We build control cabinets and sell their parts to other panel builders. We need our own DIN rail power supply for 12 V sensors, relays and gateways, because bought units vary too much from batch to batch.

1. Volume is 100,000 a year, at a works cost of at most €9.
2. Input is 100-240 V AC, 50/60 Hz. Output is 12 V DC at 3 A continuous, adjustable from the front between 11.5 and 13 V.
3. It puts at most 10 W of heat into cabinet air of up to 45 °C. Neighbours may touch both sides. It gets no servicing.
4. It fits within 45 mm width, 110 mm height and 115 mm depth over everything, and weighs at most 350 g.
5. It mounts on IEC 60715 rails TH35-7.5 and TH35-15: 35 mm wide, lips 1 or 1.5 mm thick. It goes on by hand with at most 60 N at the foot, and comes off with a flat screwdriver from below.
6. On the rail, its front takes 90 N downward and 45 N upward from a careless hand.
7. Earth, neutral and live come from the duct below. The output leaves to the duct above and feeds two loads without extra terminals. Wires are up to 2.5 mm². A screwdriver pushes on the terminals with 50 N.
8. A lamp and a volt-free contact (24 V, 0.5 A) report a good output.
9. A shorted output does no damage, and the unit restarts by itself.
10. Nothing live can be touched (IP20). Insulation from mains to output is reinforced and passes 3 kV AC. The enclosure is V-0.

We have board assembly, coil winding, a toolroom, plastics moulding, presses and machining. Regular suppliers cover castings, extrusions, springs, ferrites, ceramics, rubber, plating, printing, cut film and standard hardware.

**Design reasoning**

**Forty watts beside touching neighbours**

The adjustment sets the power: 3 A at 13 V is 39 W, so I design for 40 W, or 3.33 A at 12 V. A 50 Hz transformer of that rating weighs around a kilogram against the 350 g allowed, and it would need taps to cover 100 to 240 V. A switching converter it is. A forward converter needs a large output choke as well as its transformer, so I take a flyback, where one core stores the energy and isolates it.

I choose an ETD 29 core with a 9.5 mm centre leg, a 0.4 mm gap and 48 primary turns. Inductance is 4π×10⁻⁷ × 48² × 71 mm² / 0.4 mm, or about 0.51 mH. I estimate a peak current of 1.7 A, which gives 4π×10⁻⁷ × 48 × 1.7 / 0.0004 = 0.26 T, comfortable for power ferrite. Stored energy is ½ × 0.51 mH × 1.7² = 0.74 mJ. At 65 kHz that is 48 W, the output plus its losses.

Seven secondary turns settle the semiconductors. At 10% over 240 V the bulk capacitor reaches 373 V. The output reflects back as 13.5 × 48/7 = 93 V, so the switch sees 466 V and a 650 V part leaves 184 V for the leakage spike. The diode sees 373 × 7/48 + 13 = 67 V, so a 100 V Schottky will do, and its low drop helps the heat limit.

A shorted output is hardest on a core this small. On high mains the current climbs by 373 V / 0.51 mH = 0.73 A/µs, so a cut-off at 1.7 A that comes 0.5 µs late lets it reach 2.1 A. Only the diode's drop of some 0.4 V then empties the core. It reflects back as 0.4 × 48/7 = 2.7 V and takes 0.51 mH × 2.1 A / 2.7 V = 0.4 ms. Pulses 15 µs apart would pile up current until the core saturates. During a short, the controller therefore starts no pulse until the transformer's auxiliary winding shows that the core is empty. The flux then peaks at 0.32 T. Hot power ferrite saturates at roughly 0.35 T, so the cut-off's real delay must be worked out before that margin counts. A leakage spike that fills its 184 V at 1.7 A grows to 227 V at 2.1 A, and the switch sees 373 + 3 + 227 = 603 V. But as the short begins, the output may still reflect 93 V. That makes 693 V, so a clamp must hold the spike under 184 V at 2.1 A. It is not in the model yet.

The secondary lies between two primary halves of 24 turns to keep leakage low. It is three triple-insulated 0.8 mm wires in hand: 5 A rms over 1.5 mm² is 3.3 A/mm². Polyester tape runs from flange to flange between the layers, with 2.1 mm margins beside the 14 mm windings.

With no servicing, a fan and its filter are out. With neighbours at both sides, air can only rise through the ends. The body gets 14 slots of 2.4 mm at each end, about 1,000 mm² open after the ribs. The diode loses 2 W and the switch 1.2 W. One shared sink would put a mains device and an output device on the same metal, so each has its own 2 mm aluminium angle, 8 mm apart. The diode's is the larger, at an estimated 13 K/W, so it runs 26 K above the air inside. The switch's, at 24 K/W, runs 29 K above it. Both are stamped and black anodised. Extrusions would need cutting and drilling for every piece, which the price does not allow.

**Wires from two ducts**

Two loads and the contact need six output poles; the mains need three. Terminals on the edge of a single upright board would line up along its height, not face the ducts. I therefore use two boards. The front board, 32.8 × 84.2 mm, carries a six-pole row at the top (6 × 5.08 = 30.5 mm wide) and a three-pole row at the bottom. The main board, 71.8 × 85 mm, stands along the left side with 30 mm for tall parts and at least 3 mm behind it for solder joints. Right-angle pins join the two, three for the mains and eight for the 12 V side. A wire harness would do the same job with hand work on every unit.

Both boards are 1.6 mm FR4, and their tracks are to keep 6 mm between mains and output copper. A 50 N screwdriver must not load the solder joints, so the front board rests on the ends of moulded ribs. If one rib took it all, 50 N on 1.3 × 1.1 mm is 35 MPa, below the roughly 50 MPa at which PC-ABS yields.

**Staying on the rail**

The front stands 97 mm ahead of the rail's lips, and the lips are 35 mm apart. The 90 N downward becomes 90 × 97/35 = 250 N on the upper hook. The 45 N upward becomes 125 N on the lower catch.

Those loads decide how the case divides. Two side shells would put a seam through the hook. I take a deep one-piece body, 78 mm, and a 22 mm front cap. The hook runs the full 40 mm width. With all the load at its tip, 250 N × 2.15 mm on a section 40 × 1.6 mm gives 31 MPa.

For the catch, a tongue moulded into the body saves two pieces. But it would have to press on the rail for years in warm air, and the plastic would creep and let go. I use an acetal slider with a steel spring of 2.5 N/mm. It rests at 10 N and reaches 19 N at its 3.5 mm stop. A wedge under the nose and a narrowing slot in the hook take up the play on both lip thicknesses. The nose ends 1.8 mm behind a 1 mm lip and 1.5 mm behind a 1.5 mm one.

Clipping on pushes the slider down 2.5 mm at most, to 16 N of spring. Its ramp is 2.5 mm high over 2.15 mm deep. With friction of 0.2 on ramp and channel floor, the push is about 2.8 times the spring force, or 45 N. An eye below the case takes the screwdriver.

**What the mouldings need**

At this volume the body, cap and slider are injection moulded. Body and cap are PC-ABS V0, for the flame rating and for toughness in hook and snaps. The body's inside tapers 0.5°, and side slides form the vents, snap windows and hook. The cap has funnelled wire entries, holes over the screws, and a collar that aims a screwdriver at the trimmer. Its four snap arms replace screws. PC-ABS bears only some 2 to 3% strain in a single snap, and a cap that cracks loose lays the mains open. Arms with 5 mm from seam to barb would take 1.5 × 1.1 × 0.6/5², or 4%. These have 9 mm beyond the 2 mm tongue that holds their roots, and 1.5 × 1.1 × 0.69/9² is 1.4%. The front board ends 0.8 mm short of them, so that they can bend in as they pass its edges. The label is die-cut polyester film in a recess.

Terminals, lamp, relay, trimmer, semiconductors, rivets and M3 hardware are bought.

**Putting it together**

The bobbin is moulded round its pins, wound and taped, and the core halves are glued in. Tabs are riveted and the devices screwed to the sinks. On the front board the angle pins are soldered before the tall parts. Transformer, sinks and front board then go into the main board. In the body, the spring is laid in its cradle and the slider over it with its legs pinched, then pushed down until its barbs catch. The boards slide in from the front, the cap snaps on and traps them, and the label follows.

**Check against the brief**

- Cost: not costed; parts and work must be summed against the €9. Stamped sinks, pins instead of a harness, and snaps instead of screws serve it.
- Input and 3 A output: designed for 3.33 A; to be tested. Adjustment: estimated at 11.2 to 13.8 V; to be tested.
- Heat: 8.3 W estimated at the lowest mains, under 10 W; to be tested. So are temperatures at 45 °C with neighbours touching.
- No servicing: met as far as there is no fan or filter; capacitor life is to be tested, and first worked out once the capacitors are in the model.
- Size: met, 40 × 97 × 101 mm with the slider's eye and nose, within 45 × 110 × 115 mm. Mass: met on a budget of 280 g against 350 g.
- Rail fit: met for both lips. Push: 45 N by the sum above; to be tested. Removal from below: met, as the slider travels 3.5 mm and 2.5 mm frees the rail.
- 90 N down and 45 N up: to be tested. The hook's 31 MPa is below 50 MPa, but leaves out warmth and the slot's sharp corner, which needs a radius. The slider bears on the ends of two short lips in the body, and those edges may mark; the pressure there must be worked out, and the lips and the slider's wings widened if it is too high.
- Wiring: met, with two plus and two minus poles and clamps for 2.5 mm². The 50 N screwdriver: met by the rib sum.
- Lamp and contact: to be tested. The lamp, the contact's two poles and a relay rated 30 V, 1 A are there.
- Short circuit: not met until the clamp is added, as the sum above reaches 693 V; then to be tested. The controller, also still to be drawn, is to stop and retry, and to space out its pulses so that the core can empty between them. With the spike held under 184 V, the switch then sees less than 560 V. This is still the main electrical risk in a core this small, and the brief allows no damage: before release, a hot test at 264 V must show that the switch stays below 650 V.
- Touch: met by the openings. The cap's snap, at 1.4% strain by the sum above, is to be tested on first mouldings before release. The largest openings in the front are the trimmer hole, 4.8 mm across, and the wire funnels, 4.1 × 7.2 mm outside; the vents are 2.4 mm wide. The 12 mm test finger enters none of them. The reinforced insulation and its 3 kV withstand: to be tested. V-0: met for body and cap by their material; the acetal slider outside them is not V-0. The buyer must be asked whether it counts as enclosure; if so, it needs a V-0 plastic.

design.py (build123d, millimetres) builds the pieces and their assembly, and ends with product, the parts list, where each made piece names the folder of its shop programs. Its other words: bodies: what moves as one, the first standing still; joins: how the copies of a body hold; joints: a tree, each at 0 in the pose drawn; holds_by: the pair that keeps a setting, or hand, or load; stops: copies that meet at the end of a range; springs: their two ends; order: each copy with the way it comes from, and how far; show: about six seconds of the product at work; stands: false if it is held, hung or bolted down; mounted: what a wall, door or bench holds; in_place: wound, tied or threaded where it sits; limbs: a latch, tab or flap that bends as part of its piece; yearly: how many are made in a year; spec: the ratings, loads, sizes and flows of such a product; tools: tool points with their payload.

FILE: design.py
"""DIN rail switching power supply: 100-240 V AC in, 12 V 3.33 A out."""
from itertools import accumulate
from math import copysign, radians, sqrt, tan

from build123d import *


# Case; y = 0 is the seam between cap and body, and heights count from its underside
WIDTH, HEIGHT, BODY_DEPTH, CAP_DEPTH = 40, 90, 78, 22
MID = HEIGHT / 2
EDGE_R, REAR_R, INSIDE_R = 1.5, 0.6, 0.5
WALL, REAR_WALL, CAP_WALL, CAP_SIDE = 1.6, 2, 2, 2.8
DRAFT, CAP_DRAFT = 0.5, 1
FIT, PLAY = 0.1, 0.2
VENTS, VENT_FIRST, VENT_PITCH, VENT_W, VENT_DROP = 14, 13, 4.1, 2.4, 13
VENT_SIDE_DEEP, VENT_TOP_DEEP, VENT_R = 0.8, 1.3, 0.3
WINDOW_Y, WINDOW_L, WINDOW_H, WINDOW_PITCH = 10.3, 3.2, 4, 48  # so deep that the snap arms bend over 9
TONGUE_L, ARM_W, BARB = 2, 7, 0.6
RIB_X, RIB_TIP, RIB_ROOT, RIB_H, RIB_RISE = 11.5, 1.3, 2.6, 2.7, 0.7
LEDGE_Z, LEDGE_LEAD, LEDGE_TIP, LEDGE_ROOT = 6.3, 8, 1, 2.3

# Front
SHOULDER_Y, SHOULDER_DROP, BROW_Y, FRONT_R = 11, 1.2, 18.3, 260
SCREW_INSET, SCREW_HOLE = 6.7, 4
OUTPUT, INPUT = (6, 5.08), (3, 7.62)  # poles, pitch
ENTRY_Y, ENTRY_L, ENTRY_W = 6.3, 7.2, 4.1
LABEL_W, LABEL_H, LABEL_R, LABEL_T, LABEL_SUNK = 30.6, 66.6, 2.5, 0.25, 0.35
LED_AT, LED_HOLE = (-7.6, 65.4), 3.2
TRIMMER_AT, TRIMMER_HOLE, GUIDE_Y = (-9.5, 53.5), 4.8, 17.5

# Foot for rail TH35-7.5 or TH35-15, IEC 60715
RAIL_Z, RAIL_RECESS, RAIL_DEEP, RAIL_SLOT = 28.7, 35.6, 3.2, 1.6
HOOK_REACH, RAIL_LAND, RAIL_LEAD = 2.5, 1, 2
HOOK_MOUTH, HOOK_ROOT, HOOK_WEDGE = 1.9, 1, 0.35  # the slot closes on a lip of 1 or 1.5
RAIL_Y = BODY_DEPTH - RAIL_DEEP
INNER_Y = RAIL_Y - REAR_WALL
SLIDER_W, SLIDER_T, SLIDER_PLATE, SLIDER_PLAY, SPINE_W = 20, 4, 1.8, 0.3, 6.4
CATCH_REACH, CATCH_RAMP, CATCH_LAND, CATCH_TIP, NOSE_T = 2.8, 2.5, 1.4, 0.4, 5
TRAVEL, HEAD_Z, BARB_Z, BARB_RAKE, LEG_W, LEG_L = 3.5, 27, 3, 15, 2, 18
LIP_W, CHANNEL_SUNK, PEG, POCKET_DEEP, CRADLE_DEEP = 1.5, 1, 2.6, 2.8, 0.5
EYE_Z, EYE_W, EYE_H, EYE_BAR, EYE_SIDE = -4, 6, 3, 3, 2
SPRING_D, SPRING_WIRE, SPRING_L, SPRING_FREE, SPRING_COILS = 3, 0.5, 15, 19, 16
CASE_Z = EYE_BAR - EYE_Z  # the underside, above the slider's end
CHANNEL_W, LEG_X = SLIDER_W + 2 * PLAY, (SLIDER_W - LEG_W) / 2
CHANNEL_Y, SLIDE_IN = RAIL_Y - CHANNEL_SUNK, RAIL_Z - LEG_L  # the channel's floor, and how far the slider is pushed down on it when fitted
SLIDER_Y, SPRING_Y = CHANNEL_Y + SLIDER_PLAY / 2, CHANNEL_Y - CRADLE_DEEP + FIT + SPRING_D / 2

# Boards; places are (y, z) on the main board and (x, z) on the front board
BOARD_T, MAIN_L, MAIN_H, FRONT_W, FRONT_H = 1.6, CHANNEL_Y - WALL - 2 * PLAY, 85, 32.8, 84.2  # the snap arms bend in past the front board
MAIN_CORNER = (6, 8)  # cut away behind the output terminals' pins
MAIN_X = -RIB_X - (RIB_ROOT + FIT) / 2  # the parts' side
GRID, HEADER_PIN, HEADER_Y, HEADER_OUT, TAIL = 2.54, 0.64, 4.04, 6, 3
MAINS_HEADER, DC_HEADER = (3, 2 * GRID), (8, GRID)  # pins, pitch
MAINS_Z, DC_Z = 18, 68.5
HEADER_X = MAIN_X + GRID / 2
BLOCK_H, BLOCK_FRONT, BLOCK_BACK, BLOCK_PIN = 14, 4.3, 4.5, 1  # terminal blocks
CAGE, CAGE_Z, WIRE_W, WIRE_H, WIRE_Z = (4.1, 4.8, 7.8), 1.4, 3.1, 4, ENTRY_Y - BOARD_T
BLOCK_SCREW, BLOCK_SCREW_L, BLOCK_HEAD, BLOCK_THREAD, BLOCK_TURNS = 3, 7, 3.8, 0.5, 6
SPACER_L, SPACER_D, LEAD = 15, 4.5, 0.5
TRIMMER_W, TRIMMER_H, ROTOR_D, ROTOR_L = 7, 4.8, 4, 15.4
RELAY, RELAY_AT, RELAY_PINS = (12.5, 7.5, 10), (7, 64), (3 * GRID, 2 * GRID)
PIN_DRILL, POWER_DRILL, TAB_DRILL = 1, 1.3, 2.4

# Flyback transformer on an ETD 29 core, IEC 63093-6; axis along z
TRANSFORMER_AT, AXIS_H = (36, 50), 13
CORE_W, CORE_H, CORE_LEG, CORE_WINDOW, CORE_WINDOW_H, AIR_GAP = 29.8, 15.8, 9.5, 22.7, 11, 0.4
BOBBIN_BORE, BOBBIN_TUBE, BOBBIN_D, BOBBIN_L, FLANGE = 10, 12.6, 21.8, 21, 1.2
PIN_BAR_W, PIN_EDGE, BOBBIN_FOOT, BOBBIN_FOOT_W = 32, 2.3, 2.4, 1.6
ROW_PINS, PIN_D, PIN_L, WRAP_H = 6, 1, 9.5, 1.6
PRIMARY_ROW, PRIMARY_PITCH = -5 * GRID, 2 * GRID
SECONDARY_ROW, SECONDARY_PITCH = 6.5 * GRID, 1.5 * GRID  # its bare ends lie 8 from the mains windings
WINDING_L, TAPE, TAPE_W = 14, 0.15, BOBBIN_L - 2 * (FLANGE + PLAY)
SLOT_W, SLOT_L, SLOT_H, SLOT_PITCH = 1.1, (BOBBIN_L - WINDING_L) / 2, 10.5, 2.4  # for the leads
PRIMARY_WIRE, SECONDARY_WIRE, AUXILIARY_WIRE = 0.315, 0.8, 0.2
LAYER_R = list(accumulate((BOBBIN_TUBE / 2, 0.75, TAPE, 2.05, TAPE, 0.75, TAPE, 0.45, TAPE)))

# Heat sinks, each with one fully insulated TO-220F device and two solder tabs
SINK_Y, SINK_Z = 66, (23.5, 66.5)
SINK_T, SINK_W, SINK_H, SINK_GAP, SINK_HOLE = 2, 35, 28, 3, 3.2
SWITCH_FLANGE, RECTIFIER_FLANGE = 17, 60
NOTCH_Y, NOTCH_W, NOTCH_H, NOTCH_R = TRANSFORMER_AT[0] - SINK_Y, 24, 14, 2
TAB_T, TAB_W, TAB_LEG, TAB_R, TAB_PITCH = 0.8, 8, 2, 0.4, 26
RIVET_H, RIVET_D, RIVET_HOLE = 7.5, 2.5, 2.6
DEVICE_H, DEVICE_TAB, DEVICE_HOLE, DEVICE_LEAD_Y, DEVICE_STAGGER, WASHER_T = 18, 2.5, 3.2, 3, 4, 0.5

UP = (Align.CENTER, Align.CENTER, Align.MIN)
DOWN = (Align.CENTER, Align.CENTER, Align.MAX)
BACK_UP = (Align.CENTER, Align.MIN, Align.MIN)
FOOT = (Align.CENTER, Align.MIN)


def row(count, pitch, centre=0):
    return [centre + (n - (count - 1) / 2) * pitch for n in range(count)]


def across(y):
    """The plane (x, z) at depth y, facing the front."""
    return Plane.XZ.offset(-y)


def device_pins(z):
    y = SINK_Y - DEVICE_LEAD_Y
    return [(y, z + GRID), (y - DEVICE_STAGGER, z), (y, z - GRID)]


INPUT_AT = [(x, SCREW_INSET) for x in row(*INPUT)]
OUTPUT_AT = [(x, HEIGHT - SCREW_INSET) for x in row(*OUTPUT)]
LIP_Z = LEG_L - TRAVEL
BOBBIN_PINS = [(y, z) for z, pitch in ((PRIMARY_ROW, PRIMARY_PITCH), (SECONDARY_ROW, SECONDARY_PITCH)) for y in row(ROW_PINS, -pitch)]
PIN_PLACES = [Location((-AXIS_H - TAIL, y, z), (0, 90, 0)) for y, z in BOBBIN_PINS]
SLOT_Y = 2 * row(ROW_PINS, -SLOT_PITCH)  # one for each pin
WINDINGS = {0: (0.65, (0, 1)), 2: (1, range(6, 12)), 4: (0.65, (2, 3)), 6: (0.35, (4, 5))}  # layer: its leads' diameter, its pins
MAIN_LOW, MAIN_TOP = row(2, MAIN_H, MID)
MAIN_OUTLINE = [(0, MAIN_LOW), (MAIN_L, MAIN_LOW), (MAIN_L, MAIN_TOP), (MAIN_CORNER[0], MAIN_TOP), (0, MAIN_TOP - MAIN_CORNER[1])]
FRONT_OUTLINE = [(x * FRONT_W / 2, MID + z * FRONT_H / 2) for x, z in ((-1, -1), (1, -1), (1, 1), (-1, 1))]
TAB_SIDE = [(TAB_W / 2, TAB_W / 2), (-RIVET_H, TAB_W / 2), (-RIVET_H, TAB_LEG / 2), (-RIVET_H - TAIL, TAB_LEG / 2)]
TAB_OUTLINE = TAB_SIDE + [(x, -y) for x, y in reversed(TAB_SIDE)]
# Drill and places of the holes for what is soldered in as a piece of its own
MAIN_HOLES = {
    "J1": (PIN_DRILL, [(HEADER_Y, z) for z in row(*MAINS_HEADER, MAINS_Z)]),
    "J2": (PIN_DRILL, [(HEADER_Y, z) for z in row(*DC_HEADER, DC_Z)]),
    "T1": (POWER_DRILL, [(TRANSFORMER_AT[0] + y, TRANSFORMER_AT[1] + z) for y, z in BOBBIN_PINS]),
    "Q1": (POWER_DRILL, device_pins(SINK_Z[0])),
    "D4": (POWER_DRILL, device_pins(SINK_Z[1])),
    "HS1": (TAB_DRILL, [(SINK_Y + SINK_T + TAB_T / 2, z) for z in row(2, TAB_PITCH, SINK_Z[0])]),
    "HS2": (TAB_DRILL, [(SINK_Y + SINK_T + TAB_T / 2, z) for z in row(2, TAB_PITCH, SINK_Z[1])]),
}
FRONT_HOLES = {
    "J1": (POWER_DRILL, INPUT_AT),
    "J2": (PIN_DRILL, [(HEADER_X, z) for z in row(*MAINS_HEADER, MAINS_Z)]),
    "J3": (PIN_DRILL, [(HEADER_X, z) for z in row(*DC_HEADER, DC_Z)]),
    "J4": (POWER_DRILL, OUTPUT_AT),
    "D1": (PIN_DRILL, [(LED_AT[0], z) for z in row(2, GRID, LED_AT[1])]),
    "RV1": (PIN_DRILL, [(TRIMMER_AT[0] + x, TRIMMER_AT[1] + z) for x, z in ((-GRID, 0), (0, GRID), (GRID, 0))]),
    "K1": (PIN_DRILL, [(x, z) for x in row(2, RELAY_PINS[0], RELAY_AT[0]) for z in row(2, RELAY_PINS[1], RELAY_AT[1])]),
}


def vent_grooves():
    """One groove round each end of the body, about y = 0."""
    with BuildPart() as band:
        with BuildSketch(across(0)), Locations((0, MID)):
            RectangleRounded(WIDTH, HEIGHT, EDGE_R)
        whole = extrude(amount=VENT_PITCH / 2, both=True)
        with BuildSketch(Plane.YZ), Locations((0, 0), (0, HEIGHT)):
            SlotOverall(2 * VENT_DROP, VENT_W, rotation=90)
        extrude(amount=WIDTH, both=True, mode=Mode.SUBTRACT)
        fillet(band.edges(Select.NEW), VENT_R)
        with BuildSketch(across(0)), Locations((0, MID)):
            RectangleRounded(WIDTH - 2 * VENT_SIDE_DEEP, HEIGHT - 2 * VENT_TOP_DEEP, VENT_R)
        extrude(amount=VENT_PITCH / 2, both=True)
    return Compound((whole - band.part).solids())


def body_room():
    with BuildPart() as room:
        with BuildSketch(across(0).reverse()), Locations((0, -MID)):
            Rectangle(WIDTH - 2 * WALL, HEIGHT - 2 * WALL)
        extrude(amount=BODY_DEPTH - REAR_WALL, taper=DRAFT)
        fillet([e for e in room.edges() if e.center().Y > 1], INSIDE_R)
    return room.part


def body_ribs():
    """They tie the vent bars, and their ends carry the front board. The main board runs between the left one and a ramped ledge."""
    side, rear = WALL - WIDTH / 2, BODY_DEPTH - REAR_WALL
    ledge = MAIN_X - BOARD_T - FIT / 2 - side
    with BuildPart() as ribs:
        for x in row(3, RIB_X):
            for y, thick, high in ((0, RIB_TIP, RIB_H), (rear, RIB_ROOT, RIB_H + RIB_RISE)):
                with BuildSketch(across(y)), Locations((x, VENT_TOP_DEEP)):
                    Rectangle(thick, high, align=FOOT)
            loft(ruled=True)
        for y, thick, high in ((TONGUE_L + 1, LEDGE_TIP, FIT), (LEDGE_LEAD, LEDGE_TIP + FIT, ledge - RIB_RISE), (rear, LEDGE_ROOT, ledge)):
            with BuildSketch(across(y)), Locations((side + high / 2, LEDGE_Z)):
                Rectangle(high, thick)
        loft(ruled=True)
        mirror(about=Plane.XY.offset(MID))
    return ribs.part


def lip_windows():
    """The slots in which the slider's wings run, cored from inside the body; their lower ends stop it."""
    with BuildPart() as windows:
        with BuildSketch(across(CHANNEL_Y + SLIDER_PLATE + SLIDER_PLAY)), Locations([(x, LIP_Z) for x in row(2, CHANNEL_W + LIP_W)]):
            Rectangle(LIP_W, RAIL_Z - RAIL_LAND - LIP_Z, align=FOOT)
        extrude(amount=RAIL_DEEP + REAR_WALL, taper=-3)
    return windows.part


def barb_face(x):
    """A point of the raked face on which the slider's barb hooks, so that the spring draws it deeper."""
    return x, BARB_Z + (x - CHANNEL_W / 2) * tan(radians(BARB_RAKE))


def make_body():
    rail_top, bay, room = RAIL_Z + RAIL_RECESS, SLIDE_IN + 2 * PLAY, body_room()
    vents = [(0, VENT_FIRST + n * VENT_PITCH) for n in range(VENTS)]
    with BuildPart() as body:
        with BuildSketch(across(0)), Locations((0, MID)):
            RectangleRounded(WIDTH, HEIGHT, EDGE_R)
        extrude(amount=-BODY_DEPTH)
        fillet(body.edges().group_by(Axis.Y)[-1], REAR_R)
        add(room, mode=Mode.SUBTRACT)
        # The rear wall steps in behind the rail and the slider
        with BuildSketch(across(BODY_DEPTH - REAR_WALL)), Locations((0, RAIL_Z - RAIL_LEAD - WALL)):
            Rectangle(WIDTH - WALL, RAIL_RECESS + RAIL_LEAD + WALL + REAR_WALL, align=FOOT)
        extrude(amount=RAIL_DEEP, taper=2)
        with BuildSketch(across(BODY_DEPTH - REAR_WALL)):
            with Locations((0, WALL)):
                Rectangle(CHANNEL_W + 2 * REAR_WALL, RAIL_Z, align=FOOT)
            with Locations((0, LIP_Z - REAR_WALL)):
                Rectangle(CHANNEL_W + 2 * (LIP_W + REAR_WALL), RAIL_Z + bay - LIP_Z + 2 * REAR_WALL, align=FOOT)
        extrude(amount=BODY_DEPTH - REAR_WALL - CHANNEL_Y + WALL, taper=2)
        # Vents: grooves round the ends, open between the side walls
        grooves = vent_grooves()
        with Locations(vents):
            add(grooves, mode=Mode.SUBTRACT)
        plan = Pos(0, 0, -MID) * section(room, Plane.XY.offset(MID), mode=Mode.PRIVATE)
        with BuildSketch():
            with Locations(vents):
                Rectangle(WIDTH, VENT_W)
            add(plan, mode=Mode.INTERSECT)
        extrude(amount=HEIGHT, mode=Mode.SUBTRACT)
        add(body_ribs())
        # Rail recess with its fixed hook, and the snap windows
        with BuildSketch(Plane.YZ):
            Polygon((BODY_DEPTH, RAIL_Z - RAIL_LEAD), (BODY_DEPTH, rail_top - HOOK_REACH),
                    (RAIL_Y + HOOK_MOUTH, rail_top - HOOK_REACH), (RAIL_Y + RAIL_SLOT, rail_top - HOOK_WEDGE), (RAIL_Y + HOOK_ROOT, rail_top),
                    (RAIL_Y, rail_top), (RAIL_Y, RAIL_Z), (RAIL_Y + RAIL_LAND, RAIL_Z), align=None)
            with Locations([(WINDOW_Y + WINDOW_L / 2, z) for z in row(2, WINDOW_PITCH, MID)]):
                Rectangle(WINDOW_L, WINDOW_H)
        extrude(amount=WIDTH, both=True, mode=Mode.SUBTRACT)
        # Sunk channel with shoulders for the barbs, a bay in which the slider is laid, and a cradle and peg for the spring
        with BuildSketch(across(CHANNEL_Y)):
            edge, notch = CHANNEL_W / 2, CHANNEL_W / 2 + BARB + PLAY
            Polygon((0, 0), (notch, 0), barb_face(notch), barb_face(edge), (edge, RAIL_Z), (0, RAIL_Z), align=None)
            mirror(about=Plane.YZ)
            with Locations((0, RAIL_Z - RAIL_LAND)):
                Rectangle(CHANNEL_W + 2 * (LIP_W + PLAY), RAIL_LAND + bay, align=FOOT)
        extrude(amount=CHANNEL_Y - BODY_DEPTH, mode=Mode.SUBTRACT)
        add(lip_windows(), mode=Mode.SUBTRACT)
        with Locations((0, CHANNEL_Y, HEAD_Z - SPRING_L - REAR_WALL)):
            Box(PEG, PEG, REAR_WALL, align=BACK_UP)
        with Locations((0, SPRING_Y, HEAD_Z - SPRING_L)):
            Cylinder(SPRING_D / 2 + FIT, SPRING_FREE + 1, align=UP, mode=Mode.SUBTRACT)
    return body.part


def front_drum(inset):
    """All that lies more than inset behind the bowed front."""
    with BuildPart() as drum:
        with BuildSketch(Plane.YZ), Locations((FRONT_R - CAP_DEPTH, MID)):
            Circle(FRONT_R - inset)
        extrude(amount=WIDTH, both=True)
    return drum.part


def cap_form(inset=CAP_WALL, side=CAP_SIDE, radius=INSIDE_R):
    """The cap's hollow or, with no inset, its outside."""
    with BuildPart() as form:
        with BuildSketch(across(0)), Locations((0, MID)):
            Rectangle(WIDTH - 2 * side, HEIGHT - 2 * inset)
        extrude(amount=CAP_DEPTH + 1, taper=CAP_DRAFT)
        slope = SHOULDER_DROP / (BROW_Y - SHOULDER_Y)
        shoulder = [(-y, inset + slope * (y - SHOULDER_Y + 1)) for y in (CAP_DEPTH + 1, 0)]
        with BuildSketch(Plane.YZ):
            Polygon(*shoulder, *[(y, HEIGHT - z) for y, z in reversed(shoulder)], align=None)
        extrude(amount=WIDTH, both=True, mode=Mode.INTERSECT)
        add(front_drum(inset), mode=Mode.INTERSECT)
        fillet([e for e in form.edges() if e.center().Y < -1], radius)
    return form.part


def label_patch(margin):
    """The label's outline, from the floor of its recess forward."""
    with BuildPart() as patch:
        with BuildSketch(across(0)), Locations((0, MID)):
            RectangleRounded(LABEL_W + 2 * margin, LABEL_H + 2 * margin, LABEL_R + margin)
        extrude(amount=CAP_DEPTH + 1)
        add(front_drum(LABEL_SUNK), mode=Mode.SUBTRACT)
    return patch.part


def wire_entry():
    """A funnel from z = 0 up through the cap's wall to the terminal's window."""
    with BuildPart() as entry:
        for z, size in ((0, (ENTRY_W, ENTRY_L)), (CAP_WALL + 0.3, (WIRE_W, WIRE_H))):
            with BuildSketch(Plane.XY.offset(z)), Locations((0, -ENTRY_Y)):
                Rectangle(*size)
        loft()
    return entry.part


def make_front_cap():
    inner, outer = WIDTH / 2 - CAP_SIDE, WIDTH / 2 - WALL - FIT
    catch, tip = WINDOW_Y + PLAY, WINDOW_Y + WINDOW_L - PLAY
    with BuildPart() as side:  # tongue, two snap arms and two stops for the front board
        with BuildSketch(across(0)), Locations(((inner + outer) / 2, MID)):
            RectangleRounded(outer - inner, HEIGHT - 2 * (WALL + FIT), INSIDE_R - FIT)
        extrude(amount=-TONGUE_L)
        for z in row(2, WINDOW_PITCH, MID):
            with BuildSketch(across(tip)), Locations(((inner + outer) / 2, z)):
                Rectangle(outer - inner - FIT, ARM_W - 1)
            with BuildSketch(across(TONGUE_L)), Locations(((inner + outer) / 2, z)):
                Rectangle(outer - inner, ARM_W)
            loft()
            with BuildSketch(Plane.XY.offset(z)):
                Polygon((outer - PLAY, catch), (outer + FIT + BARB, catch), (outer + FIT + BARB, catch + 0.5), (outer - PLAY, tip), align=None)
            extrude(amount=WINDOW_H / 2 - PLAY, both=True)
            with BuildSketch(across(-BOARD_T - PLAY)), Locations((inner - 0.8, z)):
                Rectangle(2.6, 1.2)
            extrude(amount=CAP_DEPTH - CAP_WALL - BOARD_T - PLAY, taper=-DRAFT)
    with BuildPart() as cap:
        add(cap_form(0, 0, EDGE_R))
        add(cap_form(), mode=Mode.SUBTRACT)
        with BuildSketch(across(-GUIDE_Y)), Locations(TRIMMER_AT):  # a collar aims the screwdriver at the trimmer
            Circle(TRIMMER_HOLE / 2 + 1)
        extrude(amount=CAP_DEPTH - GUIDE_Y - 1, taper=-CAP_DRAFT)
        add(label_patch(PLAY), mode=Mode.SUBTRACT)
        add(side.part)
        mirror(side.part, Plane.YZ)
        with BuildSketch(across(-SHOULDER_Y)):
            with Locations(INPUT_AT + OUTPUT_AT):
                Circle(SCREW_HOLE / 2)
            with Locations(LED_AT):
                Circle(LED_HOLE / 2)
            with Locations(TRIMMER_AT):
                Circle(TRIMMER_HOLE / 2)
        extrude(amount=CAP_DEPTH, mode=Mode.SUBTRACT)
        entry = wire_entry()
        with Locations([Location((x, 0, HEIGHT), (0, 180, 0)) for x in row(*OUTPUT)]):
            add(entry, mode=Mode.SUBTRACT)
        with Locations([(x, 0, 0) for x in row(*INPUT)]):
            add(entry, mode=Mode.SUBTRACT)
    return cap.part


def make_label():
    with BuildPart() as label:
        add(label_patch(0))
        add(front_drum(LABEL_SUNK - LABEL_T), mode=Mode.INTERSECT)
        with BuildSketch(across(0)):
            for at, hole in ((LED_AT, LED_HOLE), (TRIMMER_AT, TRIMMER_HOLE)):
                with Locations(at):
                    Circle(hole / 2 + PLAY)
        extrude(amount=CAP_DEPTH, mode=Mode.SUBTRACT)
    return label.part


def make_rail_slider():  # its nose reaches 1.8 behind a lip of 1, and 1.5 behind one of 1.5
    edge, tip, land = SLIDER_W / 2, RAIL_Z + CATCH_REACH, RAIL_Y + RAIL_SLOT - SLIDER_Y
    barb, wing, bay = edge + PLAY + BARB, edge + LIP_W, edge - SLIDER_PLATE - SPINE_W / 2
    with BuildPart() as slider:
        with BuildSketch(across(0)):  # plate with two barbed legs and two wings
            Polygon((0, 0), (edge - PLAY, 0), (barb, BARB_Z - 0.5), barb_face(barb), barb_face(edge), (edge, LEG_L), (wing, LEG_L),
                    (wing, RAIL_Z - PLAY), (0, RAIL_Z - PLAY), align=None)
            with Locations((edge - LEG_W - 0.5, 0)):
                SlotOverall(2 * LEG_L, 1, rotation=90, mode=Mode.SUBTRACT)
            mirror(about=Plane.YZ)
        extrude(amount=-SLIDER_PLATE)
        with Locations([(x, 0, LEG_L) for x in row(2, SLIDER_W - SLIDER_PLATE)]):  # ribs
            Box(SLIDER_PLATE, SLIDER_T, HEAD_Z - LEG_L, align=BACK_UP)
        Box(SPINE_W, SLIDER_T, HEAD_Z, align=BACK_UP)
        with BuildSketch(across(0)), Locations((0, EYE_Z + EYE_H / 2)):  # the screwdriver's eye hangs below the case
            RectangleRounded(EYE_W + 2 * EYE_SIDE, EYE_H + 2 * EYE_BAR, 1)
        extrude(amount=-SLIDER_T)
        with BuildSketch(Plane.YZ):  # nose: a lead-in, a land that locks, and a wedge that the spring presses on the rail's lip
            Polygon((0, HEAD_Z), (NOSE_T, HEAD_Z), (NOSE_T, tip - CATCH_RAMP), (land + CATCH_TIP, tip), (land, tip),
                    (land, tip - CATCH_LAND), (0, RAIL_Z), align=None)
        extrude(amount=edge, both=True)
        with BuildSketch(across(SLIDER_PLATE)), Locations([(x, HEAD_Z) for x in row(2, SPINE_W + bay)]):  # cored between the ribs
            Rectangle(bay, RAIL_Z - HEAD_Z, align=FOOT)
        extrude(amount=-NOSE_T, taper=-1, mode=Mode.SUBTRACT)
        with BuildSketch(Plane.XY.offset(HEAD_Z)):  # the spring's pocket runs down into the eye
            Trapezoid(SPRING_D + 2 * PLAY, POCKET_DEEP, 88, align=FOOT)
        extrude(amount=EYE_Z + EYE_H - HEAD_Z, mode=Mode.SUBTRACT)
        with BuildSketch(across(SLIDER_T)), Locations((0, EYE_Z)):
            Rectangle(EYE_W, EYE_H, align=FOOT)
        extrude(amount=SLIDER_T, taper=-1, mode=Mode.SUBTRACT)
    return slider.part


def tube(outside, bore, length):
    with BuildPart() as part:
        with BuildSketch():
            Circle(outside / 2)
            Circle(bore / 2, mode=Mode.SUBTRACT)
        extrude(amount=length)
    return part.part


def make_slider_spring():  # a coil of 2.5 N/mm: 10 N at rest, 19 N pulled
    return tube(SPRING_D, SPRING_D - 2 * SPRING_WIRE, SPRING_L)


def bare_board(outline, holes):
    with BuildPart() as board:
        with BuildSketch():
            Polygon(*outline, align=None)
            for drill, places in holes.values():
                with Locations(places):
                    Circle(drill / 2, mode=Mode.SUBTRACT)
        extrude(amount=BOARD_T)
    return board.part


def make_main_board():
    return bare_board(MAIN_OUTLINE, MAIN_HOLES)


def make_front_board():
    return bare_board(FRONT_OUTLINE, FRONT_HOLES)


def make_core_half():
    with BuildPart() as core:
        Box(CORE_LEG, CORE_W, CORE_H, align=UP)
        chamfer(core.edges().filter_by(Axis.Z), 0.4)
        Cylinder(CORE_WINDOW / 2, CORE_WINDOW_H, align=UP, mode=Mode.SUBTRACT)
        with Locations((0, 0, AIR_GAP / 2)):
            Cylinder(CORE_LEG / 2 - 0.02, CORE_WINDOW_H, align=UP)
    return core.part


def lead_slots(pins):
    """The ways of these pins' leads: across the margin, and down through the flange and the pin bar."""
    with BuildPart() as slots:
        with BuildSketch(Plane.ZY.offset(AXIS_H - SLOT_H)):
            with Locations([(copysign((WINDING_L + SLOT_L) / 2, BOBBIN_PINS[n][1]), SLOT_Y[n]) for n in pins]):
                Rectangle(SLOT_L, SLOT_W)
        extrude(amount=SLOT_H, taper=-DRAFT)
    return slots.part


def make_bobbin():  # a step at each flange is the first winding's margin
    end, rim, seat = BOBBIN_L / 2, BOBBIN_D / 2, (CORE_LEG + FIT) / 2
    with BuildPart() as bobbin:
        with BuildSketch(Plane.XZ):
            Polygon((0, WINDING_L / 2), (LAYER_R[0], WINDING_L / 2), (LAYER_R[1], WINDING_L / 2 + FIT), (LAYER_R[1], TAPE_W / 2),
                    (rim, end - FLANGE), (rim, end), (0, end), align=None)
        revolve(axis=Axis.Z)
        mirror(about=Plane.XY)
        for near, far in ((FLANGE - end, PRIMARY_ROW - PIN_EDGE), (end - FLANGE, SECONDARY_ROW + PIN_EDGE)):
            with BuildSketch(Plane.ZY.offset(seat)), Locations(((near + far) / 2, 0)):  # pin bar, which carries the core
                Rectangle(abs(far - near), PIN_BAR_W)
            extrude(amount=AXIS_H - seat, taper=1)
        with Locations((-AXIS_H, 0, 0)):  # each bar stands on two feet
            Box(2 * BOBBIN_FOOT, PIN_BAR_W - 2 * BOBBIN_FOOT_W, 2 * BOBBIN_L, mode=Mode.SUBTRACT)
        add(lead_slots(range(len(BOBBIN_PINS))), mode=Mode.SUBTRACT)
        Cylinder(BOBBIN_TUBE / 2, BOBBIN_L + PLAY)
        with BuildSketch():
            Circle(BOBBIN_BORE / 2)
        extrude(amount=BOBBIN_L, both=True, taper=-DRAFT, mode=Mode.SUBTRACT)
        with Locations(PIN_PLACES):
            Cylinder(PIN_D / 2, PIN_L, align=UP, mode=Mode.SUBTRACT)
    return bobbin.part


def make_bobbin_pin():
    with BuildPart() as pin:
        Cylinder(PIN_D / 2, PIN_L, align=UP)
    return pin.part


def layer(n, width):
    """The room that the n-th layer fills on the bobbin."""
    with BuildPart() as part:
        Cylinder(LAYER_R[n + 1], width)
        Cylinder(LAYER_R[n], width, mode=Mode.SUBTRACT)
    return part.part


def winding(n):
    """It is wound out and back; each lead runs through its slot and under the pin bar, and twice round its own pin."""
    (lead, pins), radius, low = WINDINGS[n], (LAYER_R[n] + LAYER_R[n + 1]) / 2, BOBBIN_FOOT - PLAY - WRAP_H / 2 - AXIS_H
    with BuildPart() as coil:
        add(layer(n, WINDING_L))
        for pin in pins:
            y, side = SLOT_Y[pin], copysign(1, BOBBIN_PINS[pin][1])
            x, drop, wrap = -sqrt(radius ** 2 - y ** 2), side * (TAPE_W + FLANGE) / 2, (low, *BOBBIN_PINS[pin])
            with BuildLine() as way:
                FilletPolyline((x, y, side * (WINDING_L / 2 - 1)), (x, y, drop), (low, y, drop), wrap, radius=0.8 * lead)
            with BuildSketch(Plane(way.line @ 0, z_dir=way.line % 0)):
                Circle(lead / 2)
            sweep(path=way.line)
            with Locations(Location(wrap, (0, 90, 0))):
                Cylinder(PIN_D / 2 + min(lead, SECONDARY_WIRE), WRAP_H)
                Cylinder(PIN_D / 2 + 0.02, WRAP_H, mode=Mode.SUBTRACT)
    return coil.part


def barrier(n):
    """Tape from flange to flange, and on it the two bands of margin tape between which the next winding lies."""
    with BuildPart() as tape:
        add(layer(n + 1, TAPE_W))
        add(layer(n + 1, WINDING_L), mode=Mode.SUBTRACT)
        add(lead_slots(WINDINGS[n + 1][1]), mode=Mode.SUBTRACT)
        add(layer(n, TAPE_W))
    return tape.part


def make_primary_winding():  # its inner 24 turns
    return winding(0)


def make_inner_tape():
    return barrier(1)


def make_secondary_winding():  # 7 turns of three triple-insulated wires
    return winding(2)


def make_middle_tape():
    return barrier(3)


def make_outer_primary_winding():  # 24 turns over the secondary keep the leakage low
    return winding(4)


def make_auxiliary_tape():
    return barrier(5)


def make_auxiliary_winding():  # 10 turns
    return winding(6)


def make_outer_tape():
    return layer(7, TAPE_W)


def heat_sink(flange):
    """An angle that its tabs hold clear of the board, which lies at x = 0."""
    with BuildPart() as sink:
        with BuildSketch():
            with BuildLine():
                FilletPolyline((SINK_GAP, SINK_T / 2), (SINK_H - SINK_T / 2, SINK_T / 2), (SINK_H - SINK_T / 2, SINK_T - flange), radius=1.5 * SINK_T)
            trace(line_width=SINK_T)
        extrude(amount=SINK_W / 2, both=True)
        with Locations(across(0)):
            with Locations((DEVICE_H, 0)):
                Hole(SINK_HOLE / 2)
            with Locations([(RIVET_H, z) for z in row(2, TAB_PITCH)]):
                Hole(RIVET_HOLE / 2)
    return sink.part


def make_switch_sink():  # about 24 K/W; it is on no net, and ends 5 short of the bulk capacitor
    return heat_sink(SWITCH_FLANGE)


def make_rectifier_sink():  # about 13 K/W; its notch keeps it 6.4 from the mains windings
    with BuildPart() as sink:
        add(heat_sink(RECTIFIER_FLANGE))
        with BuildSketch(Plane.YZ), Locations((NOTCH_Y, -SINK_W / 2)):
            RectangleRounded(NOTCH_W, 2 * NOTCH_H, NOTCH_R)
        extrude(amount=SINK_H, mode=Mode.SUBTRACT)
    return sink.part


def make_solder_tab():
    with BuildPart() as tab:
        with BuildSketch() as outline:
            Polygon(*TAB_OUTLINE, align=None)
            fillet(outline.vertices(), TAB_R)
            Circle(RIVET_HOLE / 2, mode=Mode.SUBTRACT)
        extrude(amount=TAB_T)
    return tab.part


def make_rivet():  # solid, as set
    with BuildPart() as rivet:
        Cylinder(2.2, 1.5, align=UP)
        fillet(rivet.edges().sort_by(Axis.Z)[-1], 1.4)
        Cylinder(RIVET_D / 2, SINK_T + TAB_T, align=DOWN)
        mirror(about=Plane.XY.offset(-(SINK_T + TAB_T) / 2))
    return rivet.part


def make_to220():  # TO-220F, moulded all round, on its back; the middle lead is set forward
    with BuildPart() as device:
        with Locations((-4.7, 0)):
            Box(15.8, 10.2, DEVICE_TAB, align=UP)
        with Locations((-8, 0)):
            Box(9.2, 10.2, 4.7, align=UP)
        Hole(DEVICE_HOLE / 2)
        for y, step in ((-GRID, 0), (0, DEVICE_STAGGER), (GRID, 0)):
            with Locations((-15, y, DEVICE_LEAD_Y - LEAD / 2)):
                Box(3, 0.8, LEAD, align=(Align.MIN, Align.CENTER, Align.MIN))
                Box(LEAD, 0.8, LEAD + step, align=UP)
                with Locations((0, 0, step)):
                    Box(DEVICE_H + TAIL - 15, 0.8, LEAD, align=(Align.MAX, Align.CENTER, Align.MIN))
    return device.part


def make_screw():  # ISO 7045 M3x8
    with BuildPart() as screw:
        Cylinder(2.8, 2.4, align=UP)
        fillet(screw.edges().sort_by(Axis.Z)[-1], 1.2)
        Cylinder(1.5, 8, align=DOWN)
        with Locations((0, 0, 2.4)), PolarLocations(0, 2, angular_range=180):
            Box(3, 0.6, 3, mode=Mode.SUBTRACT)
    return screw.part


def make_spring_washer():  # DIN 137 M3, drawn flat
    return tube(7, 3.2, WASHER_T)


def make_nut():  # ISO 4032 M3
    with BuildPart() as nut:
        with BuildSketch():
            RegularPolygon(2.75, 6, major_radius=False)
            Circle(1.5, mode=Mode.SUBTRACT)
        extrude(amount=2.4)
    return nut.part


def make_header_pin():
    with BuildPart() as pin:
        with Locations(((GRID + HEADER_PIN) / 2, HEADER_Y + HEADER_PIN / 2, HEADER_PIN / 2)):
            Box(TAIL + (GRID + HEADER_PIN) / 2, HEADER_PIN, HEADER_PIN, align=Align.MAX)
            Box(HEADER_PIN, HEADER_Y + HEADER_OUT + HEADER_PIN / 2, HEADER_PIN, align=Align.MAX)
    return pin.part


def make_header_bar(count, pitch):
    with BuildPart() as bar:
        with BuildSketch(across(GRID)), Locations((GRID / 2, 0)):
            Rectangle(GRID, (count - 1) * pitch + GRID)
            with GridLocations(1, pitch, 1, count):
                Rectangle(HEADER_PIN, HEADER_PIN, mode=Mode.SUBTRACT)
        extrude(amount=GRID)
    return bar.part


def make_terminal_housing(poles, pitch):  # wires enter from -y
    waist = CAGE_Z + CAGE[2]
    with BuildPart() as housing:
        with BuildSketch(Plane.YZ):
            Polygon((-BLOCK_FRONT, 0), (BLOCK_BACK, 0), (BLOCK_BACK, BLOCK_H), (1 - BLOCK_FRONT, BLOCK_H), (-BLOCK_FRONT, waist - 1), align=None)
        extrude(amount=poles * pitch / 2, both=True)
        with GridLocations(pitch, 1, poles, 1):
            with Locations((0, 0, CAGE_Z)):
                Box(*CAGE, align=UP, mode=Mode.SUBTRACT)
            with Locations((0, -BLOCK_FRONT, WIRE_Z)):
                Box(WIRE_W, BLOCK_FRONT, WIRE_H, mode=Mode.SUBTRACT)
            with Locations((0, 0, waist)):
                Cylinder(BLOCK_HEAD / 2 + FIT, BLOCK_H, align=UP, mode=Mode.SUBTRACT)
            Cylinder(BLOCK_PIN / 2, CAGE_Z, align=UP, mode=Mode.SUBTRACT)
    return housing.part


def make_terminal_clamp():
    with BuildPart() as clamp:
        with Locations((0, 0, CAGE_Z)):
            Box(*CAGE, align=UP)
            Cylinder(BLOCK_PIN / 2, TAIL + CAGE_Z, align=DOWN)
        with Locations((0, 0, WIRE_Z)):
            Box(WIRE_W, CAGE[1], WIRE_H, mode=Mode.SUBTRACT)
            Cylinder(BLOCK_SCREW / 2, CAGE[2], align=UP, mode=Mode.SUBTRACT)
    return clamp.part


def make_terminal_screw():
    with BuildPart() as screw:
        with Locations((0, 0, WIRE_Z - WIRE_H / 2 + BLOCK_SCREW_L)):
            Cylinder(BLOCK_SCREW / 2, BLOCK_SCREW_L, align=DOWN)
            Cylinder(BLOCK_HEAD / 2, 2, align=UP)
            with Locations((0, 0, 2)):
                Box(BLOCK_HEAD, 0.7, 1.6, mode=Mode.SUBTRACT)
    return screw.part


def make_led():  # 3 mm lamp, flange on z = 0
    with BuildPart() as led:
        Cylinder(1.5, 5.2, align=UP)
        fillet(led.edges().sort_by(Axis.Z)[-1], 1.4)
        Cylinder(1.9, 1, align=UP)
        with GridLocations(1, GRID, 1, 2):
            Box(LEAD, LEAD, SPACER_L + TAIL, align=DOWN)
    return led.part


def make_led_spacer():
    return tube(SPACER_D, 3.2, SPACER_L)


def make_relay():  # it switches the volt-free contact
    with BuildPart() as relay:
        Box(*RELAY, align=UP)
        with GridLocations(*RELAY_PINS, 2, 2):
            Box(LEAD, LEAD, TAIL, align=DOWN)
    return relay.part


def make_trimmer_base():
    with BuildPart() as base:
        Box(TRIMMER_W, TRIMMER_W, TRIMMER_H, align=UP)
        with Locations((0, 0, TRIMMER_H / 2)):
            Cylinder(ROTOR_D / 2 + 0.03, TRIMMER_H, align=UP, mode=Mode.SUBTRACT)
        with Locations((-GRID, 0), (0, GRID), (GRID, 0)):
            Cylinder(0.35, TAIL, align=DOWN)
    return base.part


def make_trimmer_rotor():  # its shaft ends in the cap's collar
    with BuildPart() as rotor:
        Cylinder(ROTOR_D / 2, ROTOR_L, align=UP)
        chamfer(rotor.edges().sort_by(Axis.Z)[-1], 0.4)
        with Locations((0, 0, ROTOR_L)), PolarLocations(0, 2, angular_range=180):
            Box(2.8, 0.6, 3, mode=Mode.SUBTRACT)
    return rotor.part

if __name__ == "__main__":
    case = Pos(0, 0, CASE_Z)
    front = case * across(-BOARD_T).location
    coil = case * Pos(MAIN_X + AXIS_H, *TRANSFORMER_AT)
    seats = [case * across(SINK_Y).location * Pos(MAIN_X + DEVICE_H, z) for z in SINK_Z]
    rivets = [seat * Pos(RIVET_H - DEVICE_H, y) for seat in seats for y in row(2, TAB_PITCH)]
    assembly = Compound(children=[
        case * make_body(),  # Body-1
        case * make_front_cap(),  # Front cap-1
        case * make_label(),  # Label-1
        case * Pos(0, SLIDER_Y, 0) * make_rail_slider(),  # Rail slider-1
        case * Pos(0, SPRING_Y, HEAD_Z - SPRING_L) * make_slider_spring(),  # Slider spring-1
        case * Plane.YZ.offset(MAIN_X - BOARD_T).location * make_main_board(),  # Main board-1
        case * across(0).location * make_front_board(),  # Front board-1
        coil * make_bobbin(),  # Bobbin-1
        *[coil * place * make_bobbin_pin() for place in PIN_PLACES],  # Bobbin pin
        coil * make_primary_winding(),  # Primary winding-1
        coil * make_inner_tape(),  # Inner tape-1
        coil * make_secondary_winding(),  # Secondary winding-1
        coil * make_middle_tape(),  # Middle tape-1
        coil * make_outer_primary_winding(),  # Outer primary winding-1
        coil * make_auxiliary_tape(),  # Auxiliary tape-1
        coil * make_auxiliary_winding(),  # Auxiliary winding-1
        coil * make_outer_tape(),  # Outer tape-1
        *[coil * Rot(turn, 0, 0) * make_core_half() for turn in (0, 180)],  # Core half
        case * Pos(MAIN_X, SINK_Y, SINK_Z[0]) * make_switch_sink(),  # Switch sink-1
        case * Pos(MAIN_X, SINK_Y, SINK_Z[1]) * make_rectifier_sink(),  # Rectifier sink-1
        *[place * Pos(0, 0, -SINK_T - TAB_T) * make_solder_tab() for place in rivets],  # Solder tab
        *[place * make_rivet() for place in rivets],  # Rivet
        seats[0] * make_to220(),  # MOSFET-1
        seats[1] * make_to220(),  # Schottky diode-1
        *[seat * Pos(0, 0, DEVICE_TAB) * make_screw() for seat in seats],  # Screw
        *[seat * Pos(0, 0, -SINK_T - WASHER_T) * make_spring_washer() for seat in seats],  # Spring washer
        *[seat * Location((0, 0, -SINK_T - WASHER_T), (180, 0, 0)) * make_nut() for seat in seats],  # Nut
        case * Pos(MAIN_X, 0, MAINS_Z) * make_header_bar(*MAINS_HEADER),  # Mains header bar-1
        *[case * Pos(MAIN_X, 0, z) * make_header_pin() for z in row(*MAINS_HEADER, MAINS_Z)],  # Mains header pin
        case * Pos(MAIN_X, 0, DC_Z) * make_header_bar(*DC_HEADER),  # DC header bar-1
        *[case * Pos(MAIN_X, 0, z) * make_header_pin() for z in row(*DC_HEADER, DC_Z)],  # DC header pin
        front * Location((0, HEIGHT - SCREW_INSET), 180) * make_terminal_housing(*OUTPUT),  # Output terminal housing-1
        *[front * Pos(*at) * make_terminal_clamp() for at in OUTPUT_AT],  # Output terminal clamp
        *[front * Pos(*at) * make_terminal_screw() for at in OUTPUT_AT],  # Output terminal screw
        front * Pos(0, SCREW_INSET) * make_terminal_housing(*INPUT),  # Input terminal housing-1
        *[front * Pos(*at) * make_terminal_clamp() for at in INPUT_AT],  # Input terminal clamp
        *[front * Pos(*at) * make_terminal_screw() for at in INPUT_AT],  # Input terminal screw
        front * Pos(*LED_AT) * make_led_spacer(),  # Spacer-1
        front * Pos(*LED_AT, SPACER_L) * make_led(),  # LED-1
        front * Pos(*RELAY_AT) * make_relay(),  # Relay-1
        front * Pos(*TRIMMER_AT) * make_trimmer_base(),  # Trimmer base-1
        front * Pos(*TRIMMER_AT, TRIMMER_H / 2) * make_trimmer_rotor(),  # Trimmer rotor-1
    ])


def copies(name, places):
    return [f"{name}-{n}" for n, _ in enumerate(places, 1)]


def made(name, material, finish):
    return {name: {"folder": name.lower().replace(" ", "_"), "material": material, "finish": finish}}


def bought(name, unit, material, finish, grams, **more):
    return {name: {"bought": unit, "material": material, "finish": finish, "grams": grams, **more}}


def header(name, count, pitch):
    unit = f"right-angle pin strip, {count} pins at {pitch} mm, 250 V, 3 A"
    return bought(f"{name} bar", unit, "pbt", "black plastic", 0.15) | bought(f"{name} pin", unit, "brass, tinned", "tin", 0.05)


def terminal_block(name, poles, pitch):
    unit = f"terminal block, {poles} poles, pcb {pitch} mm, {BLOCK_H} high, 2.5 mm2, 300 V, 10 A"
    thread = {"d": BLOCK_SCREW, "pitch": BLOCK_THREAD, "to": [0, 0, CAGE_Z + CAGE[2]]}
    inside, outside = ({**thread, "male": male, "from": [0, 0, z]} for male, z in zip((False, True), row(2, -WIRE_H, WIRE_Z)))
    return (bought(f"{name} housing", unit, "pa66", "#1f7a35 plastic", 2.5)
            | bought(f"{name} clamp", unit, "brass, tinned", "tin", 0.65, threads=[inside])
            | bought(f"{name} screw", unit, "zinc steel", "zinc steel", 0.55, threads=[outside]))


FROM_FRONT, FROM_REAR, FROM_RIGHT = ({"from": way, "travel": 35} for way in ([0, -1, 0], [0, 1, 0], [1, 0, 0]))
LAYERS = ["Primary winding", "Inner tape", "Secondary winding", "Middle tape",
          "Outer primary winding", "Auxiliary tape", "Auxiliary winding", "Outer tape"]
PINS = copies("Bobbin pin", BOBBIN_PINS)
SINKS = {1: ("Switch sink-1", "MOSFET-1", (1, 2)), 2: ("Rectifier sink-1", "Schottky diode-1", (3, 4))}  # sink, device, tabs
HEADERS = {name: copies(f"{name} pin", row(*size)) for name, size in (("Mains header", MAINS_HEADER), ("DC header", DC_HEADER))}
BLOCKS = {"Output terminal": OUTPUT_AT, "Input terminal": INPUT_AT}
SCREWS = {screw: at for name, places in BLOCKS.items() for screw, at in zip(copies(f"{name} screw", places), places)}
POLES = ["plus 1", "plus 2", "minus 1", "minus 2", "DC OK 1", "DC OK 2", "earth", "neutral", "live"]
SPRING_FOOT, SPRING_HEAD = ([0, SPRING_Y, CASE_Z + z] for z in (HEAD_Z - SPRING_L, HEAD_Z))
CATCH = [0, RAIL_Y + RAIL_SLOT, CASE_Z + RAIL_Z + CATCH_REACH - CATCH_LAND]
TRIMMER = "cermet trimmer 7 mm with slotted shaft 4 x 13, 1k, 0.5 W, single turn"

product = {
    "name": "DIN rail switching power supply 12 V 40 W",
    "yearly": 100000,
    "pieces": {name: entry for piece in [
        made("Body", "PC-ABS V0", "#1594a6 plastic"),
        made("Front cap", "PC-ABS V0", "#e2ddd5 plastic"),
        made("Label", "polyester film", "#e0e1e4 plastic"),
        made("Rail slider", "acetal (POM)", "black plastic"),
        made("Slider spring", "spring steel", "steel"),
        made("Main board", "FR4", "green plastic"),
        made("Front board", "FR4", "green plastic"),
        made("Bobbin", "bakelite", "black plastic"),
        made("Bobbin pin", "phosphor bronze", "tin"),
        made("Core half", "ceramic ferrite MnZn", "#38383b plastic"),
        *[made(name, "copper winding", "copper") for name in LAYERS[::2]],
        *[made(name, "insulation winding", "yellow plastic") for name in LAYERS[1::2]],
        *[made(name, "aluminium 1050-H14", "black anodised aluminium") for name in ("Switch sink", "Rectifier sink")],
        made("Solder tab", "steel DC01", "tin"),
        bought("MOSFET", "N-channel MOSFET 650 V 7 A, insulated TO-220F, 1.2 W lost", "epoxy", "black plastic", 2),
        bought("Schottky diode", "dual Schottky diode 100 V 20 A, insulated TO-220F, 2 W lost", "epoxy", "black plastic", 2),
        {"Rivet": {"bought": "RIVET 2.5x2.8"}},
        {"Screw": {"bought": "ISO7045 M3x8"}, "Spring washer": {"bought": "DIN137 M3"}, "Nut": {"bought": "ISO4032 M3"}},
        header("Mains header", *MAINS_HEADER),
        header("DC header", *DC_HEADER),
        terminal_block("Output terminal", *OUTPUT),
        terminal_block("Input terminal", *INPUT),
        bought("Spacer", "nylon spacer 4.5 x 15", "pa66", "black plastic", 0.15),
        bought("LED", "green LED, 3 mm, long leads, 2 V 20 mA", "epoxy", "#14602a plastic", 0.15),
        bought("Relay", "signal relay 12.5 x 7.5 x 10, 12 V coil, one make contact 30 V 1 A", "pbt", "black plastic", 2),
        bought("Trimmer base", TRIMMER, "pbt", "#1d2f6b plastic", 0.4),
        bought("Trimmer rotor", TRIMMER, "pbt", "black plastic", 0.25),
    ] for name, entry in piece.items()},
    "bodies": {"case": ["Body-1"], "slider": ["Rail slider-1"], "rotor": ["Trimmer rotor-1"],
               **{f"{pole} screw": [screw] for pole, screw in zip(POLES, SCREWS)}},
    "joins": [
        ["Front cap-1", "Body-1", "snap"],
        ["Label-1", "Front cap-1", "glue"],
        *[[other, pin, how] for pin in PINS for other, how in (("Bobbin-1", "overmould"), ("Main board-1", "solder"))],
        *[[f"{LAYERS[n]}-1", PINS[pin], "solder"] for n, (_, pins) in WINDINGS.items() for pin in pins],
        *[[f"{outer}-1", f"{inner}-1", "glue"] for outer, inner in zip(LAYERS, ["Bobbin"] + LAYERS)],  # varnish and adhesive tape
        ["Core half-1", "Core half-2", "glue"],
        *[[f"Core half-{n}", "Bobbin-1", "glue"] for n in (1, 2)],
        *[[copy, "Main board-1", "solder"] for _, device, tabs in SINKS.values() for copy in (device, *[f"Solder tab-{k}" for k in tabs])],
        *[[pin, board, "solder"] for pins in HEADERS.values() for pin in pins for board in ("Main board-1", "Front board-1")],
        *[[clamp, "Front board-1", "solder"] for name, places in BLOCKS.items() for clamp in copies(f"{name} clamp", places)],
        *[[copy, "Front board-1", "solder"] for copy in ("LED-1", "Relay-1", "Trimmer base-1")],
    ],
    "joints": [
        {"name": "latch", "type": "slide", "on": "case", "moves": "slider", "at": SPRING_HEAD, "axis": [0, 0, -1], "range": [0, TRAVEL]},
        {"name": "trim", "type": "hinge", "on": "case", "moves": "rotor", "at": [TRIMMER_AT[0], -BOARD_T - TRIMMER_H, CASE_Z + TRIMMER_AT[1]],
         "axis": [0, 1, 0], "range": [-135, 135], "holds_by": ["Trimmer rotor-1", "Trimmer base-1"]},
        *[{"name": pole, "type": "screw", "on": "case", "moves": f"{pole} screw", "at": [x, -BOARD_T - CAGE[2], CASE_Z + z], "axis": [0, -1, 0],
           "pitch": BLOCK_THREAD, "range": [0, 360 * BLOCK_TURNS]} for pole, (x, z) in zip(POLES, SCREWS.values())],
    ],
    "stops": [{"joint": "latch", "at": 0, "between": ["right leg", "Body-1"]},  # the left leg hooks on likewise
              {"joint": "latch", "at": TRAVEL, "between": ["Rail slider-1", "Body-1"]}],
    "limbs": [{"name": name, "of": "Rail slider-1", "box": [[side * LEG_X - 1.9, -1, -1], [side * LEG_X + 1.9, SLIDER_T, LEG_L - 1]],
               "at": [side * LEG_X, SLIDER_Y, CASE_Z + LEG_L - 1], "axis": [0, side, 0], "range": [0, 3]}
              for name, side in (("left leg", -1), ("right leg", 1))],
    "springs": [{"copy": "Slider spring-1", "from": ["case", SPRING_FOOT], "to": ["slider", SPRING_HEAD]}],
    "order": [
        {"group": "transformer", "steps": [
            {"put": PINS},
            {"put": ["Bobbin-1"], **FROM_RIGHT},  # it is moulded round the pins
            *[{"put": [f"{name}-1"], "in_place": "wound"} for name in LAYERS],
            {"put": ["Core half-1"], "from": [0, 0, 1], "travel": 20},
            {"put": ["Core half-2"], "from": [0, 0, -1], "travel": 20}]},
        *[{"group": f"sink {n}", "steps": [
            {"put": [sink]},
            *[{"put": [f"{name}-{k}" for k in tabs], **FROM_REAR} for name in ("Solder tab", "Rivet")],
            *[{"put": [copy], **FROM_FRONT} for copy in (device, f"Screw-{n}")],  # on thermal paste
            *[{"put": [copy], **FROM_REAR} for copy in (f"Spring washer-{n}", f"Nut-{n}")]]} for n, (sink, device, tabs) in SINKS.items()],
        {"group": "front", "steps": [
            {"put": ["Front board-1"]},
            *[{"put": [f"{name} bar-1", *pins], **FROM_REAR} for name, pins in HEADERS.items()],  # soldered before the tall parts
            *[{"put": [f"{name} housing-1", *copies(f"{name} clamp", places), *copies(f"{name} screw", places)], **FROM_FRONT}
              for name, places in BLOCKS.items()],
            {"put": ["Trimmer base-1", "Trimmer rotor-1"], **FROM_FRONT},
            {"put": ["Spacer-1"], **FROM_FRONT},
            {"put": ["LED-1"], **FROM_FRONT},
            {"put": ["Relay-1"], **FROM_FRONT}]},
        {"group": "boards", "steps": [
            {"put": ["Main board-1"]},
            *[{"put": [group], **FROM_RIGHT} for group in ("@transformer", "@sink 1", "@sink 2", "@front")]]},
        {"put": ["Body-1"]},
        {"put": ["Slider spring-1"], **FROM_REAR},
        {"put": ["Rail slider-1"], "path": [[0, 0, SLIDE_IN], [0, 10, 0]]},  # laid over the spring with its legs pinched, then pushed down
        {"put": ["@boards"], "from": [0, -1, 0], "travel": BODY_DEPTH},
        {"put": ["Front cap-1"], **FROM_FRONT},
        {"put": ["Label-1"], **FROM_FRONT},
    ],
    "show": [{"move": {"latch": TRAVEL}, "seconds": 0.8}, {"move": {"latch": 0}, "seconds": 0.3},
             {"move": dict.fromkeys(POLES, 360 * BLOCK_TURNS), "seconds": 1}, {"move": dict.fromkeys(POLES, 0), "seconds": 1},
             {"light": True, "seconds": 1.2}, {"move": {"trim": 100}, "seconds": 0.8}, {"move": {"trim": -30}, "seconds": 1}],
    "stands": False,
    "mounted": ["Body-1"],
    "spec": {
        "size": [WIDTH, CAP_DEPTH + SLIDER_Y + NOSE_T, CASE_Z + HEIGHT],  # with the slider's nose and eye
        "grams": 280,
        "volts": 230, "hz": 50,  # 100 to 240 V, 50 or 60 Hz
        "amps": 3.33, "watts": 40,  # of the 12 V output; the mains give 1 A at most
        "watts_lost": 8.3, "cooling": "AN", "ip": 20,  # the loss is that on the lowest mains
        "mates": [["Body-1", "DIN foot"]],
        "loads": [{"on": "Front cap-1", "newtons": 100, "way": [0, 0, -1]},  # a hand
                  {"on": "Rail slider-1", "newtons": 140, "way": [0, 1, 0], "at": CATCH},  # 50 N up at the front
                  {"on": "Input terminal screw-2", "newtons": 60, "way": [0, 1, 0]},  # a screwdriver
                  {"joint": "latch", "newtons": 100}],
        # Its foot swings forward, then it lifts off the rail
        "swap": {"pull": [0, -1, 0], "grip": "Body-1", "release": "latch", "live": False, "tools": True},
    },
}
